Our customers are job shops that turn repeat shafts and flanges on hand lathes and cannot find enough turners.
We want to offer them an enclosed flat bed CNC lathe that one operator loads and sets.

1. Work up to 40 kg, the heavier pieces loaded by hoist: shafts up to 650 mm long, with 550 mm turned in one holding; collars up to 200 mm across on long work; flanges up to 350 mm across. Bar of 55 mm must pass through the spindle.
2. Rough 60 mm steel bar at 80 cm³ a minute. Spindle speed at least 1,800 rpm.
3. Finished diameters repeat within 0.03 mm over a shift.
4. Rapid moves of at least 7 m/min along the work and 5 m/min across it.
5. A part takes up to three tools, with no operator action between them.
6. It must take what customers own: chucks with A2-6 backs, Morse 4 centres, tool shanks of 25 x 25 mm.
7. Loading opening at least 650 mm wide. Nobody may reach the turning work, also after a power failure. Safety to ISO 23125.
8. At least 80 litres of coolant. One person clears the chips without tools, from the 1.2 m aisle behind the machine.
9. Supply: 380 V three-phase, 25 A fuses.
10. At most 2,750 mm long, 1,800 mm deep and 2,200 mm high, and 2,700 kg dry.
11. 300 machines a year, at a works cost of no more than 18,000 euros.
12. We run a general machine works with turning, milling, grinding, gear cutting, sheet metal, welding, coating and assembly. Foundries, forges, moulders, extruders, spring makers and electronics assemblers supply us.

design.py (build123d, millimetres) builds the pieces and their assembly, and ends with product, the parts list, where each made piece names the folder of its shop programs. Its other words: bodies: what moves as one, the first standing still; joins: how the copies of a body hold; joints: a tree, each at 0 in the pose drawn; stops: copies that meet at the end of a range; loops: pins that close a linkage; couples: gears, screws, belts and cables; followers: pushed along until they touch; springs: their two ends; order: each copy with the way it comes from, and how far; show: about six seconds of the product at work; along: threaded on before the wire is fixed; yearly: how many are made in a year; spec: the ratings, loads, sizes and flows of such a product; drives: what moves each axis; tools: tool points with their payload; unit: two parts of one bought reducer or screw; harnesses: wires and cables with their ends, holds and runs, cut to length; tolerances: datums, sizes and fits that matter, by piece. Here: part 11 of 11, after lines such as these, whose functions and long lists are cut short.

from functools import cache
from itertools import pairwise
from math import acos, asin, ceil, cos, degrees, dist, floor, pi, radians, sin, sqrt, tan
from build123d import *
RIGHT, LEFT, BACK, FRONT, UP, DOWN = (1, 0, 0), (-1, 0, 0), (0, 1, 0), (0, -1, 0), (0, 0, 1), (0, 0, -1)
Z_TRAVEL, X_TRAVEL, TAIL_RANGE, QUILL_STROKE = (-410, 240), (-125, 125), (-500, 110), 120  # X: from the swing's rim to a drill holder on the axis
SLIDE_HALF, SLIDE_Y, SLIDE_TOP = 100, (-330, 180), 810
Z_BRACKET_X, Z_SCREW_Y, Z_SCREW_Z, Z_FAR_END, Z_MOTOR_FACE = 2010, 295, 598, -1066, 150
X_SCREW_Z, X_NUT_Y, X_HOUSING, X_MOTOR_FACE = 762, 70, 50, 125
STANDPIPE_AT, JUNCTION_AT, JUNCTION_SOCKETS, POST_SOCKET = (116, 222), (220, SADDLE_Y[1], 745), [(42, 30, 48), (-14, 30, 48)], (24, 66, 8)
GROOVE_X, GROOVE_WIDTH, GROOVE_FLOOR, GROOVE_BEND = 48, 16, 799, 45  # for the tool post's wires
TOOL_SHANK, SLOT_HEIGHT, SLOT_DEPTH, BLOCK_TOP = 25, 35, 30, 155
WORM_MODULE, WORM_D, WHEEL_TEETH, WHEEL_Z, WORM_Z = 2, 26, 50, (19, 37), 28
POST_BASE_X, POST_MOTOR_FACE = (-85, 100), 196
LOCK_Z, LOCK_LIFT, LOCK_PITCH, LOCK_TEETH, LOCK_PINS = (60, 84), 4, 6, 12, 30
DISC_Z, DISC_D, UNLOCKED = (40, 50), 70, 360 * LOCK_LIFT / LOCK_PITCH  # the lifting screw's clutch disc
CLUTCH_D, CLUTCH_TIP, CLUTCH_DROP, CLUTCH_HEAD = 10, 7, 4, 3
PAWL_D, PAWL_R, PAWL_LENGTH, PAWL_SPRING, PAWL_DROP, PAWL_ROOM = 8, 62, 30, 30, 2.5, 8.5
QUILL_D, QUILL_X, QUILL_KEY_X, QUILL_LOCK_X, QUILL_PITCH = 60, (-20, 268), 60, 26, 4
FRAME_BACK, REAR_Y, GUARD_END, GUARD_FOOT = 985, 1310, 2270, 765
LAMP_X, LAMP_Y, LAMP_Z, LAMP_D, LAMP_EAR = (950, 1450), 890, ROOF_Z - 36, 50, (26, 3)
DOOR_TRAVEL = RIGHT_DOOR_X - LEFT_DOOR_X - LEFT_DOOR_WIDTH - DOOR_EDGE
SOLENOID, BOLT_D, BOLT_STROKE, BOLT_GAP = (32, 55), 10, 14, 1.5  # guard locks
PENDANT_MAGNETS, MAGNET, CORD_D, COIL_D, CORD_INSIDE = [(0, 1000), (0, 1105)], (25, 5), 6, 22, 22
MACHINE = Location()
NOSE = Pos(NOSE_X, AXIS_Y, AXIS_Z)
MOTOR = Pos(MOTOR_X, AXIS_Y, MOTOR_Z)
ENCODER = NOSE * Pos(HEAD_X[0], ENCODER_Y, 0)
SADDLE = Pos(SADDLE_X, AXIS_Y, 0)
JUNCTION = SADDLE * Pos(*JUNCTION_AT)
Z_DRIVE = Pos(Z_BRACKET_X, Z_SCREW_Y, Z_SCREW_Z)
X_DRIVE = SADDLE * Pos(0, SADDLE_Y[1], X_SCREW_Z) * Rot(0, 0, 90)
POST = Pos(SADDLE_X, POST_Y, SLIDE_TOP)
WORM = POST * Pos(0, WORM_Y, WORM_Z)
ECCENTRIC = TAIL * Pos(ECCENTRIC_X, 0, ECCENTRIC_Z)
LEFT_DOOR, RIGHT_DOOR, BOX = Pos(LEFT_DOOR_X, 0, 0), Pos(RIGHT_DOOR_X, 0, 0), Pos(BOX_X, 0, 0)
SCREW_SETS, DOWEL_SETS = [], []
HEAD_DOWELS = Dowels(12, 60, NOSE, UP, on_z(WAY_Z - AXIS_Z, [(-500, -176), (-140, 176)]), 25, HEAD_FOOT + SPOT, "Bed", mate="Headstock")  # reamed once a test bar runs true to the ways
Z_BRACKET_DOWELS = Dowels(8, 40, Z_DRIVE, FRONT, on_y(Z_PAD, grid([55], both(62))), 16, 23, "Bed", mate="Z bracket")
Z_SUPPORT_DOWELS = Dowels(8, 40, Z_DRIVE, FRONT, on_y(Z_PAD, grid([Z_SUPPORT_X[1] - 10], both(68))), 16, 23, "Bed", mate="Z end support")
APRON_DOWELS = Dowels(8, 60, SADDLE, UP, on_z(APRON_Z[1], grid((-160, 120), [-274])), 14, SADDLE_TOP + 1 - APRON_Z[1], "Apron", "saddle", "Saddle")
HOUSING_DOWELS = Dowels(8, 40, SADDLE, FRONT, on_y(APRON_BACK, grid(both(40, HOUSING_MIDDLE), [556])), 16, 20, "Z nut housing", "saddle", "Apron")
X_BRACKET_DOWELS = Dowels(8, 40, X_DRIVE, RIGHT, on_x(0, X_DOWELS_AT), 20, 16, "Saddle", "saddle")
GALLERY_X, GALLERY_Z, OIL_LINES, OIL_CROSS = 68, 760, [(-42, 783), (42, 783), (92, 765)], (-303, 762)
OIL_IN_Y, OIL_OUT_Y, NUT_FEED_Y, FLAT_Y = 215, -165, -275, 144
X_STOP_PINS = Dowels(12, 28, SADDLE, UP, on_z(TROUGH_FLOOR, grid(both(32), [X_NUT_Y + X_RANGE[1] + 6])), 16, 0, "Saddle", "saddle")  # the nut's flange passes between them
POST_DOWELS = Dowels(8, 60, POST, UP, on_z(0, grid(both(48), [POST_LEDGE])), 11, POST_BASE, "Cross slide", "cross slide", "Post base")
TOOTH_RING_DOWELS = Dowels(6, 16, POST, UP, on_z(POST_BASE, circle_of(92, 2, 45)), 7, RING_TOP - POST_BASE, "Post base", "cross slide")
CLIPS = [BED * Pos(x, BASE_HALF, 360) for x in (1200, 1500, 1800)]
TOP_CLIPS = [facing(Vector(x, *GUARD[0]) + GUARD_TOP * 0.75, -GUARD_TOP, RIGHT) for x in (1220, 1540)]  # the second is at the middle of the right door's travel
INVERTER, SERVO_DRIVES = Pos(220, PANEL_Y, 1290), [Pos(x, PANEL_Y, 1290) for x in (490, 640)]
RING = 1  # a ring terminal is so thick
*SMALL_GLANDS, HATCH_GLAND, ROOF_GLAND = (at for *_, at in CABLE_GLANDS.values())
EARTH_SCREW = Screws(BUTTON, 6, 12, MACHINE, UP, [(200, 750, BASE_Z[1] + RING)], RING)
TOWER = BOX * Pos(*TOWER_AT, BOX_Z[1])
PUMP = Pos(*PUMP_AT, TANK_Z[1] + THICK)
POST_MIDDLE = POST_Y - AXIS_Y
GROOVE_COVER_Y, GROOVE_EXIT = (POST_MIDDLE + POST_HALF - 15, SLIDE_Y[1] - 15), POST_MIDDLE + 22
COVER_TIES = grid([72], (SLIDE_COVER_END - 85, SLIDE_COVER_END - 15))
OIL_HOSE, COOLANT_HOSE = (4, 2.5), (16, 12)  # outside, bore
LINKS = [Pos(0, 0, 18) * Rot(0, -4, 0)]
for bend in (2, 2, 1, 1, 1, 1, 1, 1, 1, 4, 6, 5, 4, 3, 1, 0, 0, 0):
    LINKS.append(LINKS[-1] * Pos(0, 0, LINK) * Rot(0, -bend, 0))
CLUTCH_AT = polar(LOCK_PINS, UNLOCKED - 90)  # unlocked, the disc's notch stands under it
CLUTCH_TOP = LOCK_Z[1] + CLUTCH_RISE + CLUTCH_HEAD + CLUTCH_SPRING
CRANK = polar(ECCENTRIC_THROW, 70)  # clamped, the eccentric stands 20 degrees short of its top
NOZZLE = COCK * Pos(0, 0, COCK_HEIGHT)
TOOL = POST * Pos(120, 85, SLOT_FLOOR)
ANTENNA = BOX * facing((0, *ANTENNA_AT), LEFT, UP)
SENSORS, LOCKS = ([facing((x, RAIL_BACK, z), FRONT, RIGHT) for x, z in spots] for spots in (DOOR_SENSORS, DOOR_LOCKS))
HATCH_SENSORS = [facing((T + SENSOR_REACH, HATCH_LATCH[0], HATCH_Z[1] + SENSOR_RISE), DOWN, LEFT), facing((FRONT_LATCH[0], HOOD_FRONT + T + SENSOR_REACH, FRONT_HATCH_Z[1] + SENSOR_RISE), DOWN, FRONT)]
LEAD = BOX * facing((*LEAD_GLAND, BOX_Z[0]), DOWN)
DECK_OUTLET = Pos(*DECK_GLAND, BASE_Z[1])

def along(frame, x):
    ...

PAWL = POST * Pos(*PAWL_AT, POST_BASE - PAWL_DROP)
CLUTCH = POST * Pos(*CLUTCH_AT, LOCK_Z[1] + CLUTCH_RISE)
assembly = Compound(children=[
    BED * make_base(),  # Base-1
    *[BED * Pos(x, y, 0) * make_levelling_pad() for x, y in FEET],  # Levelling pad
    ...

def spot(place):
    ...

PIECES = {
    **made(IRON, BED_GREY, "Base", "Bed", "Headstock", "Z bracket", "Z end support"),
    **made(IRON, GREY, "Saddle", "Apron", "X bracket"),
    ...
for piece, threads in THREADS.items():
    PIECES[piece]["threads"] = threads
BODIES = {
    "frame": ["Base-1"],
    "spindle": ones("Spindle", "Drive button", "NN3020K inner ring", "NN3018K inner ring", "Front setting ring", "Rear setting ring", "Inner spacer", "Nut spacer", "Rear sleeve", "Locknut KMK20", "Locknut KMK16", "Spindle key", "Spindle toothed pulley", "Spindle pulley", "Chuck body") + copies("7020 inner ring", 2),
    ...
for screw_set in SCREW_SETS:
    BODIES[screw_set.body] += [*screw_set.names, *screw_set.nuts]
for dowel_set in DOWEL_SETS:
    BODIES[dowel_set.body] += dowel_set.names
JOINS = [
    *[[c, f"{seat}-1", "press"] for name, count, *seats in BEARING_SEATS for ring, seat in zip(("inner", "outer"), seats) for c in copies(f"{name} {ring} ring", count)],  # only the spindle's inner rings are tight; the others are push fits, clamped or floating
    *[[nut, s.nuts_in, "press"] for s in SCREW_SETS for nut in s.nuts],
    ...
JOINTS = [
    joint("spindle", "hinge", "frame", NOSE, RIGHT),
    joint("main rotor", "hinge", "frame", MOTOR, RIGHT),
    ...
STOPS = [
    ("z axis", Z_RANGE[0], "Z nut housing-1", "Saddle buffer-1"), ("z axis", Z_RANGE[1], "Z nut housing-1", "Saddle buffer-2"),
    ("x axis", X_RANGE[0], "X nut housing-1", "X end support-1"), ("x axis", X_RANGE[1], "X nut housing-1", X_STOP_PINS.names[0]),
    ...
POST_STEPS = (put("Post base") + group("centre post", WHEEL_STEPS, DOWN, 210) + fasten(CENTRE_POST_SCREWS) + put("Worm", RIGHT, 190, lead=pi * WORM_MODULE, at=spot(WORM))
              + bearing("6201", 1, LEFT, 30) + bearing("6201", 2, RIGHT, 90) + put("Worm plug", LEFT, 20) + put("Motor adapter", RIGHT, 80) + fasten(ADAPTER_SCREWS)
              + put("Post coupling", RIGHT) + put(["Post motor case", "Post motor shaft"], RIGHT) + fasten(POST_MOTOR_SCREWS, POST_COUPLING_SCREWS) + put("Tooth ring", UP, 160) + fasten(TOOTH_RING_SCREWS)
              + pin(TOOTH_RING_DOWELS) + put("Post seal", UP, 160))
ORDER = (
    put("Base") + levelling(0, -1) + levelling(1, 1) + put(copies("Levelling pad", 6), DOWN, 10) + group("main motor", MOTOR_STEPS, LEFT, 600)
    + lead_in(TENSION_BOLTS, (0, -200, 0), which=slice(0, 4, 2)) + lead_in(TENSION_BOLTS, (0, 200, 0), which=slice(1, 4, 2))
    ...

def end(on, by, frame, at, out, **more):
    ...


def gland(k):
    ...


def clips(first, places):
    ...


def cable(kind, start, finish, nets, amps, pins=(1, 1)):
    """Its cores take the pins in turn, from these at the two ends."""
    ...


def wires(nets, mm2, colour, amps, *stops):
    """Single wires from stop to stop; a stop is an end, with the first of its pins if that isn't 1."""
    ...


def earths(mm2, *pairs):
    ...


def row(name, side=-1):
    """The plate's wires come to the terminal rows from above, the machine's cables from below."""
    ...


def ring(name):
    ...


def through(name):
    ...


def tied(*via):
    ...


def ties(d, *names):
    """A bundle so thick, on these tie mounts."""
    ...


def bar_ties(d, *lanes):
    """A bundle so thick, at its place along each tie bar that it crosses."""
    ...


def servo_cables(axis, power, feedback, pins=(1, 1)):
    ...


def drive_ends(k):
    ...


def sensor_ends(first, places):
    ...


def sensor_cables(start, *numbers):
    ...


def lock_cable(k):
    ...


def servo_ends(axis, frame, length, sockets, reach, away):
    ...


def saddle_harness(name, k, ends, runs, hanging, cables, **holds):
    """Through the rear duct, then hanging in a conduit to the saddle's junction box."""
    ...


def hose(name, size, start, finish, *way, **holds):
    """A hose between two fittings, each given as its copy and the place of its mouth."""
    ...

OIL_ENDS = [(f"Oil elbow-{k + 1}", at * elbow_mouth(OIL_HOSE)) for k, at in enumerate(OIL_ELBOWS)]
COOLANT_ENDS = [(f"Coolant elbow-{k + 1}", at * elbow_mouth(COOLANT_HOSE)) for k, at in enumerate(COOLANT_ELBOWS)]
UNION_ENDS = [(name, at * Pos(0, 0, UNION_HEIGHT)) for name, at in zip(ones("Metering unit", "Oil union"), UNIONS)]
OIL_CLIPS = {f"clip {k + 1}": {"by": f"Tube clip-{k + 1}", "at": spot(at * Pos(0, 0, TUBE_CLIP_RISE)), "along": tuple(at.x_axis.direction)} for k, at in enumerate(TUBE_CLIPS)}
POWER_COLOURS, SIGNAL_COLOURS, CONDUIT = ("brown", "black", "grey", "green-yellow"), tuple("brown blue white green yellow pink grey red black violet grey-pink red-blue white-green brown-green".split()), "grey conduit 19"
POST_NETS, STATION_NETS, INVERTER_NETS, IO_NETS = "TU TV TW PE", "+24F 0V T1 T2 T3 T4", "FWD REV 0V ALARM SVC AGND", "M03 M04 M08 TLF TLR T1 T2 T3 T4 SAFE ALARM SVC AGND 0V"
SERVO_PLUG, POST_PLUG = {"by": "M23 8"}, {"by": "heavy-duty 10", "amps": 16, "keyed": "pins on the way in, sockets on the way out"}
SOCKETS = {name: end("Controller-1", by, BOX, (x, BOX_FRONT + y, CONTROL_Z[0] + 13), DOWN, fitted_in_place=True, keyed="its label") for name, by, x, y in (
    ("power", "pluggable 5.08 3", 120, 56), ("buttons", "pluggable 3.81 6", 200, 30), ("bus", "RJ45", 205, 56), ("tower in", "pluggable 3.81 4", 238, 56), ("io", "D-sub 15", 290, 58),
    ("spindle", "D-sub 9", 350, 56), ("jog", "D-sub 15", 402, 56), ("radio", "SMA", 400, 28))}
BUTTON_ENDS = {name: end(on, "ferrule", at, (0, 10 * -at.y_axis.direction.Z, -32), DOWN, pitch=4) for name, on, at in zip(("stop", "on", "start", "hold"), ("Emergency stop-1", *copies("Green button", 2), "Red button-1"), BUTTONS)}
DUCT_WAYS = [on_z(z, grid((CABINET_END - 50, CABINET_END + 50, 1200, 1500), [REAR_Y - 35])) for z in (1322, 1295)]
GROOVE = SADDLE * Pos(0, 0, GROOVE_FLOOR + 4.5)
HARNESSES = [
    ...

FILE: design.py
    {
        "name": "Base earth",
        "after": "@cabinet",
        "ends": {"cabinet": ring("to base"), "base": {"on": EARTH_SCREW.names[0], "by": "ring M6", "at": spot(EARTH_SCREW.places[0] * Pos(0, 0, -RING)), "out": RIGHT, "row": UP}},
        "runs": [["cabinet", 165, "base"]],
        "wires": earths(6, ("cabinet", "base")),
    },
    {"name": "Door earth", "after": "Wire duct cover-1", "ends": {"cabinet": ring("to door"), "door": ring("door")}, "runs": [["cabinet", 280, "door"]], "wires": earths(4, ("cabinet", "door"))},
    {
        "name": "Coolant pump",
        "ends": {"row": row("coolant") | {"after": "@cabinet"}, "pump": end("Coolant pump-1", "ferrule", PUMP, (-85, 0, 120), LEFT, pitch=6)},
        "holds": {**bar_ties(6.4, None, None, None, -40, -40), "gland": through("pump"), **ties(6.4, "floor")},
        "runs": [["row", 240, "bar 5", 313, "bar 4", 280, "gland", 255, "floor 1", 273, "floor 2", 590, "pump"]],
        "cables": [cable("4x0.75 cable", "row", "pump", "CU CV CW PE", 0.4)],
    },
    {
        "name": "Roof",
        "after": "Panel nut M25-1",
        "ends": {**{f"{name} row": row(name) for name in ("oil", "lamp", "doors", "locks")}, "lamp": end("Work lamp-1", "spring", MACHINE, (950, LAMP_Y, LAMP_Z), LEFT), "oil": end("Oil pump-1", "lead", MACHINE, (GUARD_END + 20, 1100, 1240), UP),
                 **sensor_ends(1, SENSORS), **{f"lock {k}": end(f"Guard lock-{k}", "lead", at, (0, 0, -SOLENOID[1]), BACK) for k, at in enumerate(LOCKS, 1)}},
        "holds": {**bar_ties(15, -80, -80, -80, 0), "gland": through("roof"), "lamp gland": through("lamp"), "fork": {"at": spot(ROOF_GLAND * Pos(0, 0, 43)), "along": RIGHT}, **ties(12.5, "roof"), **ties(6, "end")},
        "runs": [["oil row", 550, "bar 4"], ["lamp row", 240, "bar 4"], ["locks row", 265, "bar 4"], tied("doors row", 295, "bar 4", 285, "bar 3", 233, "bar 2", 253, "bar 1", 285, "gland"), ["bar 1", 220, "lamp gland", 60, "lamp"],
                 ["gland", 38, "fork"], tied("fork", 178, "roof 1", 222, "roof 2", 222, "roof 3"), ["roof 3", 162, "roof 4", 237, "roof 5", 237, "roof 6", 335, (2270, 960, 1440), (2290, 1060, 1420), "end", 93, "oil"],
                 ["roof 3", 130, "sensor 1"], ["roof 6", 135, "sensor 2"], ["fork", 72, "lock 1"], ["roof 4", 98, "lock 2"]],
        "cables": [cable("3x0.75 cable", "oil row", "oil", "5A 5B PE", 0.2), cable("2x0.75 cable", "lamp row", "lamp", "+24F 0V", 0.5),
                   *sensor_cables("doors row", 1, 2), lock_cable(1), lock_cable(2)],
    },
    {
        "name": "Hatches",
        "after": "@head cover",
        "ends": {"row": row("hatches"), **sensor_ends(3, HATCH_SENSORS)},
        "holds": {**bar_ties(9, -40, -40, -40, -80), "gland": through("hatches"), **ties(9, "hood")},
        "runs": [tied("row", 270, "bar 4", 380, "bar 3", 233, "bar 2", 253, "bar 1", 225, "gland", 170, "hood 6", 246, "hood 5"),
                 ["hood 5", 360, "hood 4", 290, "sensor 4"], ["hood 5", 290, "hood 3", 252, "hood 2", 252, "hood 1", 185, "sensor 3"]],
        "cables": sensor_cables("row", 3, 4),
    },
    {
        "name": "Drive link",
        "after": "@cabinet",
        "ends": {f"drive {k}": end(f"Servo drive-{k}", "RJ45", at, (20 * (3 - 2 * k), 120, 100), UP) for k, at in enumerate(SERVO_DRIVES, 1)},
        "runs": [["drive 1", 160, "drive 2"]],
        "cables": [{"kind": "Cat6 cable", "d": 5.5, "from": "drive 1", "to": "drive 2"}],
    },
    {
        "name": "Control box",
        "after": "@right door",
        "ends": {"row": row("panel"), "earth": ring("to panel"), "board": {"board": "Relay board-1", "ref": "J2", "fitted_in_place": True}, "drive": end("Servo drive-2", "RJ45", SERVO_DRIVES[1], (20, 120, 100), UP, fitted_in_place=True),
                 "encoder": end("Encoder case-1", "M12 8", ENCODER, (42, 0, 42), UP, fitted_in_place=True), "tower": end("Signal tower-1", "spring", TOWER, (0, 0, 0), DOWN, pitch=3.5),
                 "aerial": end("Antenna-1", "SMA", ANTENNA, (0, 0, -9), RIGHT, fitted_in_place=True),
                 "pendant": end("Pendant cord-1", "lead", LEAD, (0, 0, -CORD_INSIDE), UP), "box earth": ring("box"), "panel earth": ring("panel"), **SOCKETS, **BUTTON_ENDS},
        "holds": {**bar_ties(10, 40, 40, 40, 80), "encoder gland": through("encoder"), "gland": gland(5), **clips(4, TOP_CLIPS), "door gland": gland(6),
                  **ties(16, "duct", "top"), **ties(18, "box", "panel"), **ties(6, "side", "head")},
        "runs": [tied("row", 171, "bar 4", 290, "bar 3", 233, "bar 2", 253, "bar 1", 345, "gland"),
                 ["board", 305, "bar 2"], ["earth", 165, "bar 3"], ["drive", 395, "gland"], ["encoder", 295, "head 1", 172, "head 2", 310, (790, 760, 1120), "encoder gland", 265, "bar 1"],
                 {"via": ["gland", 334, "clip 4", 322, "clip 5", 850, (1950, 1230, 1410), (2100, 1135, 1460), "door gland"], "cover": CONDUIT},
                 tied("door gland", 325, "duct 1", 262, "duct 2", 262, "duct 3", 270, "top", 215, "box"), {"via": ["box", 430, "panel"], "cover": "spiral"},
                 ["tower", 240, "box"], ["aerial", 105, "box"], ["pendant", 290, "side", 430, *(spot(BOX * Pos(x, -120, 1490)) for x in (70, 25)), "box"], ["box earth", 220, "box"],
                 *[["panel", length, name] for name, length in zip(("panel earth", *SOCKETS, *BUTTON_ENDS), (275, 200, 170, 165, 195, 210, 265, 320, 345, 190, 105, 160, 200))]],
        "wires": [*earths(1.5, ("earth", "box earth", "panel earth", ("power", 3))),
                  *[wire for k, name in enumerate(("on", "start", "hold")) for wire in wires(f"COM {name.upper()}", 0.5, "blue", 0.02, ("buttons", 1 + 2 * k), name)]],
        "cables": [cable("2x0.75 robot cable", "row", "power", "+24V 0V", 2), cable("4x0.25 robot cable", "row", "stop", "E1 E2 E3 E4", 0.05, (3, 1)), cable("3x0.14 robot cable", "row", "pendant", "P0 P1 P2", 0.02, (7, 11)),
                   cable("14x0.14 screened robot cable", "board", "io", IO_NETS, 0.03), cable("8x0.14 screened robot cable", "encoder", "spindle", "E5V E0V EA+ EA- EB+ EB- EZ+ EZ-", 0.1),
                   {"kind": "Cat6 cable", "d": 5.5, "from": "drive", "to": "bus"}, {"kind": "coax", "d": 2.8, "from": "aerial", "to": "radio"},
                   cable("4x0.25 cable", "tower", "tower in", "TOWER RED AMBER GREEN", 0.2), cable("10x0.14 cable", "pendant", "jog", "H5V H0V HA HB HCOM HX HZ H1 H10 H100", 0.1)],
    },
    {
        "name": "Main motor",
        "after": "@cabinet",
        "ends": {"inverter": end("Inverter-1", "ferrule", INVERTER, (0, 125, -125), DOWN, pitch=12), "motor": end("Main motor case-1", "lead", MOTOR, (160, 185, 15), BACK)},
        "holds": {**ties(12, "wall"), "gland": gland(4)},
        "runs": [["inverter", 340, "wall 1", 141, "wall 2", 141, "wall 3", 480, "gland"], {"via": ["gland", 345, "motor"], "cover": CONDUIT}],
        "cables": [cable("4x4 screened cable", "inverter", "motor", "SU SV SW PE", 12)],
    },
    {
        "name": "Z servo",
        "after": "Conduit clip-1",
        "ends": {**drive_ends(1), **servo_ends("Z", along(Z_DRIVE, Z_MOTOR_FACE), 195, FRONT, 85, (-0.8, 0, -0.6))},
        "holds": {**bar_ties(14, None, 0, 0), "gland": gland(3), "deck": {"by": "Deck gland-1", "at": spot(DECK_OUTLET * Pos(0, 0, 8)), "along": UP}, **clips(1, CLIPS)},
        "runs": [["power", 610, (680, 1150, 1150), "bar 2"], ["feedback", 670, (680, 1200, 1170), "bar 2"], tied("bar 2", 233, "bar 3", 400, (780, 975, 500), "gland"), ["deck", 290, "motor"], ["deck", 330, "encoder"],
                 {"via": ["gland", 360, "clip 1", 303, "clip 2", 303, "clip 3", 910, (1960, 850, 290), (2030, 720, 230), "deck"], "cover": CONDUIT}],
        "cables": servo_cables("Z", ("power", "motor"), ("feedback", "encoder")),
    },
    saddle_harness("X feed", 1, drive_ends(2), [[start, length, *DUCT_WAYS[0], "gland"] for start, length in (("power", 1275), ("feedback", 1195))], [765, (1665, 930, 1240), (1680, 810, 1150), (1765, 790, 1040)],
                   servo_cables("X", ("power", "saddle"), ("feedback", "saddle"), (1, 5))),
    saddle_harness("Post feed", 2, {"power": row("post"), "sensor": row("stations")},
                   [["power", 440, "bar 4"], ["sensor", 135, "bar 4", 350, "bar 3", 233, "bar 2", 1300, (820, 1200, 1200), *DUCT_WAYS[1][1:], "gland"]], [755, (1640, 960, 1200), (1665, 820, 1110), (1735, 785, 1010)],
                   [cable("4x1.5 screened robot cable", "power", "saddle", POST_NETS, 0.5), cable("6x0.25 screened robot cable", "sensor", "saddle", STATION_NETS, 0.05, (1, 5))], **bar_ties(14, None, 80, 80, 40)),
    {
        "name": "X servo",
        "after": "Junction box-1",
        "ends": {**{name: end("Junction box-1", "lead", JUNCTION, (x, 60, -15), BACK) for name, x in (("power", -45), ("feedback", -20))}, **servo_ends("X", along(X_DRIVE, X_MOTOR_FACE), 215, DOWN, 75, RIGHT)},
        "runs": [["power", 300, "motor"], ["feedback", 360, "encoder"]],
        "cables": servo_cables("X", ("power", "motor"), ("feedback", "encoder")),
    },
    {
        "name": "Tool post",
        "after": "Station sensor-1",
        "ends": {"box": end("Junction box-1", frame=JUNCTION, at=POST_SOCKET, out=BACK, fitted_in_place=True, **POST_PLUG), "motor": end("Post motor case-1", "lead", WORM, (POST_MOTOR_FACE + 25, 57, -12), LEFT),
                 "sensor": end("Station sensor-1", "solder", POST, (0, 0, BLOCK_TOP + 45), DOWN, pitch=1.1)},
        "holds": {"fork": {"at": spot(GROOVE * Pos(GROOVE_X, GROOVE_COVER_Y[0] + 10, 0)), "along": BACK},
                  **{f"tie {k + 1}": {"tie": "Slide cover-1", "at": spot(SADDLE * Pos(x, y, SLIDE_TOP + 5)), "along": BACK} for k, (x, y) in enumerate(COVER_TIES)}},
        "runs": [{"via": ["box", 420, "tie 2", 72, "tie 1"], "cover": "sleeve"}, {"via": ["tie 1", 418, *(spot(GROOVE * Pos(x, SLIDE_Y[1] + y, 0)) for x, y in ((COVER_TIES[0][0], 40), (GROOVE_X, 5))), "fork"], "cover": "sleeve", "dressed": True},
                 {"via": ["fork", 219, *(spot(GROOVE * Pos(x, GROOVE_EXIT + y, 0)) for x, y in ((GROOVE_X, 28), (GROOVE_X + 28, 0), (SLIDE_HALF + 30, 0))), "motor"], "cover": "sleeve", "dressed": True},
                 {"via": ["fork", 311, *(spot(GROOVE * Pos(x, POST_MIDDLE + y, 0)) for x, y in ((GROOVE_X, 28), (GROOVE_X - 28, 0), (0, 0))), "sensor"], "dressed": True}],
        "wires": [[net, f"box.{k + 1}", f"motor.{k + 1}", f"0.75 mm2 flex {POWER_COLOURS[k]}", 0.5] for k, net in enumerate(POST_NETS.split())]
        + [[net, f"box.{k + 5}", f"sensor.{k + 1}", f"AWG26 PTFE flex 600 V {SIGNAL_COLOURS[k]}", 0.05] for k, net in enumerate(STATION_NETS.split())],  # insulated for the motor's voltage, as they share its sleeve
    },
    # Oil, 10 bar, and coolant, 0.4 bar: from each pump to a bulkhead in the guard's floor, then in a rolling loop behind the bed to the saddle
    hose("Oil supply", OIL_HOSE, *OIL_ENDS[:2], 180, "clip 1", 290, "clip 2", 320, (GUARD_END, 1030, 560), "clip 3", 350, "clip 4", 235, **OIL_CLIPS),
    hose("Oil loop", OIL_HOSE, *OIL_ENDS[2:], 680, (1400, 850, 500), (1310, 790, 600), (1400, 720, 690)) | {"after": "@splash guard"},
    hose("Nut oil", OIL_HOSE, *UNION_ENDS, 345, *(spot(SADDLE * Pos(p)) for p in ((GALLERY_X, NUT_FEED_Y, 520), (30, -235, 465)))) | {"after": "Apron-1"},
    hose("Coolant supply", COOLANT_HOSE, *COOLANT_ENDS[:2], 1000, (2120, 1170, 320), (2130, 1010, 400), (1950, 900, 425)),
    hose("Coolant loop", COOLANT_HOSE, *COOLANT_ENDS[2:], 740, (1840, 815, 480), (1960, 770, 585), (1850, 720, 690)) | {"after": "@splash guard"},
]
TOOL_POINT = spot(TOOL * Pos(0, 0, TOOL_SHANK))
FEED_FORCE, THRUST = 1500, {"z axis": 4200, "x axis": 6700}  # N; 7.5 N m on a lead of 10, and 6 N m on a lead of 5

product = {
    "name": "Flat bed CNC lathe 400 x 750",
    "yearly": 300,
    "pieces": PIECES,
    "bodies": BODIES,
    "joins": JOINS,
    "joints": JOINTS,
    "stops": [{"joint": name, "at": at, "between": pair} for name, at, *pair in STOPS],
    "loops": [
        {"between": ["eye bolt", "clamp lever"], "type": "slot", "at": spot(ECCENTRIC * Pos(CRANK[0], 0, CRANK[1])), "axis": BACK, "along": RIGHT},
        {"between": ["worm wheel", "lifting screw"], "at": spot(POST * Pos(18, 0, WORM_Z)), "axis": UP},  # the wheel's key: one motor first unlocks, then indexes
    ],
    "couples": [
        {"follows": "main rotor", "drive": "spindle", "between": ["Motor pulley-1", "Spindle pulley-1"], "belt": "V belt-1"},
        {"follows": "encoder", "drive": "spindle", "between": ["Encoder pulley-1", "Spindle toothed pulley-1"], "belt": "Encoder belt-1"},
        {"follows": "z screw", "drive": "z axis", "ratio": -360 / 10, "between": ["Z screw-1", "Z nut-1"], "unit": True},
        {"follows": "x screw", "drive": "x axis", "ratio": -360 / 5, "between": ["X screw-1", "X nut-1"], "unit": True},
        {"follows": "worm", "drive": "worm wheel", "ratio": -WHEEL_TEETH, "between": ["Worm-1", "Worm wheel-1"]},
        {"follows": "lock ring", "drive": "lifting screw", "ratio": LOCK_PITCH / 360, "between": ["Lock ring-1", "Lifting screw-1"], "left": True},
        {"follows": "quill", "drive": "handwheel", "ratio": QUILL_PITCH / 360, "between": ["Quill nut-1", "Quill screw-1"], "left": True},
    ],
    "followers": [{"joint": "pawl", "between": ["Pawl-1", "Post base-1"], "toward": -1}, {"joint": "clutch pin", "between": ["Clutch pin-1", "Lifting screw-1"], "toward": -1}],
    "springs": [{"copy": "Pawl spring-1", "from": ["pawl", spot(PAWL * Pos(0, 0, PAWL_LENGTH))], "to": ["tool block", spot(PAWL * Pos(0, 0, PAWL_LENGTH + PAWL_SPRING))]},
                {"copy": "Clutch spring-1", "from": ["clutch pin", spot(CLUTCH * Pos(0, 0, CLUTCH_HEAD))], "to": ["tool block", spot(POST * Pos(*CLUTCH_AT, CLUTCH_TOP))]}],
    "drives": [
        {"joint": "spindle", "by": ["Main motor case-1", "Main motor shaft-1"], "rated": 50, "peak": 75, "speed": 12000, "brake": False},  # 36 N m through belts of 140 to 200
        {"joint": "z axis", "by": ["Z servo case-1", "Z servo shaft-1"], "rated": THRUST["z axis"], "peak": 10000, "speed": 133, "brake": False},
        {"joint": "x axis", "by": ["X servo case-1", "X servo shaft-1"], "rated": THRUST["x axis"], "peak": 13000, "speed": 100, "brake": False},
        {"joint": "index", "by": ["Post motor case-1", "Post motor shaft-1"], "rated": 16, "peak": 35, "speed": 168, "brake": False},  # this motor turns the lifting screw too
        *[{"joint": f"{side} lock", "by": [f"Guard lock-{k}", f"Lock bolt-{k}"], "rated": 5, "peak": 12, "speed": 200, "brake": False} for k, side in enumerate(("left", "right"), 1)],
    ],
    "tools": [{"on": "Chuck body-1", "at": spot(along(NOSE, 150)), "payload_kg": 50}, {"on": "Tool block-1", "at": TOOL_POINT, "payload_kg": 4}],
    "tolerances": {"together": [[s.host.removesuffix("-1"), s.mate] for s in DOWEL_SETS if s.mate]},  # reamed through both pieces at assembly
    "harnesses": HARNESSES,
    "order": ORDER,
    "show": [
        {"move": {"lifting screw": UNLOCKED, "index": 0}, "seconds": 0.4},
        {"move": {"lifting screw": UNLOCKED, "index": 90}, "seconds": 0.7},
        {"move": {"lifting screw": 0, "index": 90}, "seconds": 0.4},
        {"move": {"z axis": -245, "x axis": 41.5, "handwheel": 3600}, "seconds": 1.5},
        {"move": {"left door": DOOR_TRAVEL}, "seconds": 1},
        {"move": {"left lock": BOLT_STROKE, "right lock": BOLT_STROKE}, "seconds": 0.1},
        {"move": {"spindle": 1440, "z axis": -349}, "seconds": 2, "steady": True},
        {"move": {"left lock": 0, "right lock": 0}, "seconds": 0.1},
        {"move": {"x axis": -80, "z axis": -100, "left door": 0}, "seconds": 1.5},
    ],
    "spec": {
        "size": [2516, 1610, 1938],  # over the main switch and the wheel cover, the stop button and the signal tower
        "grams": 2300000,
        "volts": 380,
        "watts": 13000,
        "mates": [["Spindle-1", "A2-6 nose"], ["Quill-1", "MT4 socket"], ["Z bracket-1", "servo 130 input"], ["Z nut housing-1", "nut housing 40"], ["X nut housing-1", "nut housing 25"],
                  ["Encoder bracket-1", "encoder 58 mount"], ["Motor pulley-1", "keyed hub 38"], ["Button panel-1", "22 hole"], ["Motor plate-1", "IEC 132S base"], ["Tank socket-1", "G3/8 port"]],
        "hot": {"Braking resistor-1": 150},
        "work": [{"drive": "handwheel", "by": "hand", "out": "quill", "travel": QUILL_STROKE, "newtons": 2000},
                 *[{"drive": axis, "by": "motor", "out": axis, "travel": high - low, "newtons": FEED_FORCE, "rated": THRUST[axis]} for axis, (low, high) in (("z axis", Z_TRAVEL), ("x axis", X_TRAVEL))]],
        "flows": [{"of": "coolant", "bar": 0.4, "in": spot(COOLANT_ENDS[3][1] * Pos(0, 0, -3)), "out": spot(NOZZLE * LINKS[-1] * Pos(0, 0, 47)), "open": {"cock": 0}, "shut": {"cock": 90}, "bore": 6},
                  {"of": "oil", "bar": 10, "in": spot(OIL_ENDS[3][1] * Pos(0, 0, -3)), "out": spot(UNION_ENDS[0][1] * Pos(0, 0, -3)), "bore": 2}],
        "loads": [{"on": "Turning tool-1", "newtons": 2500, "way": DOWN, "at": TOOL_POINT}, {"on": "Dead centre-1", "newtons": 2000, "way": RIGHT}],
    },
}
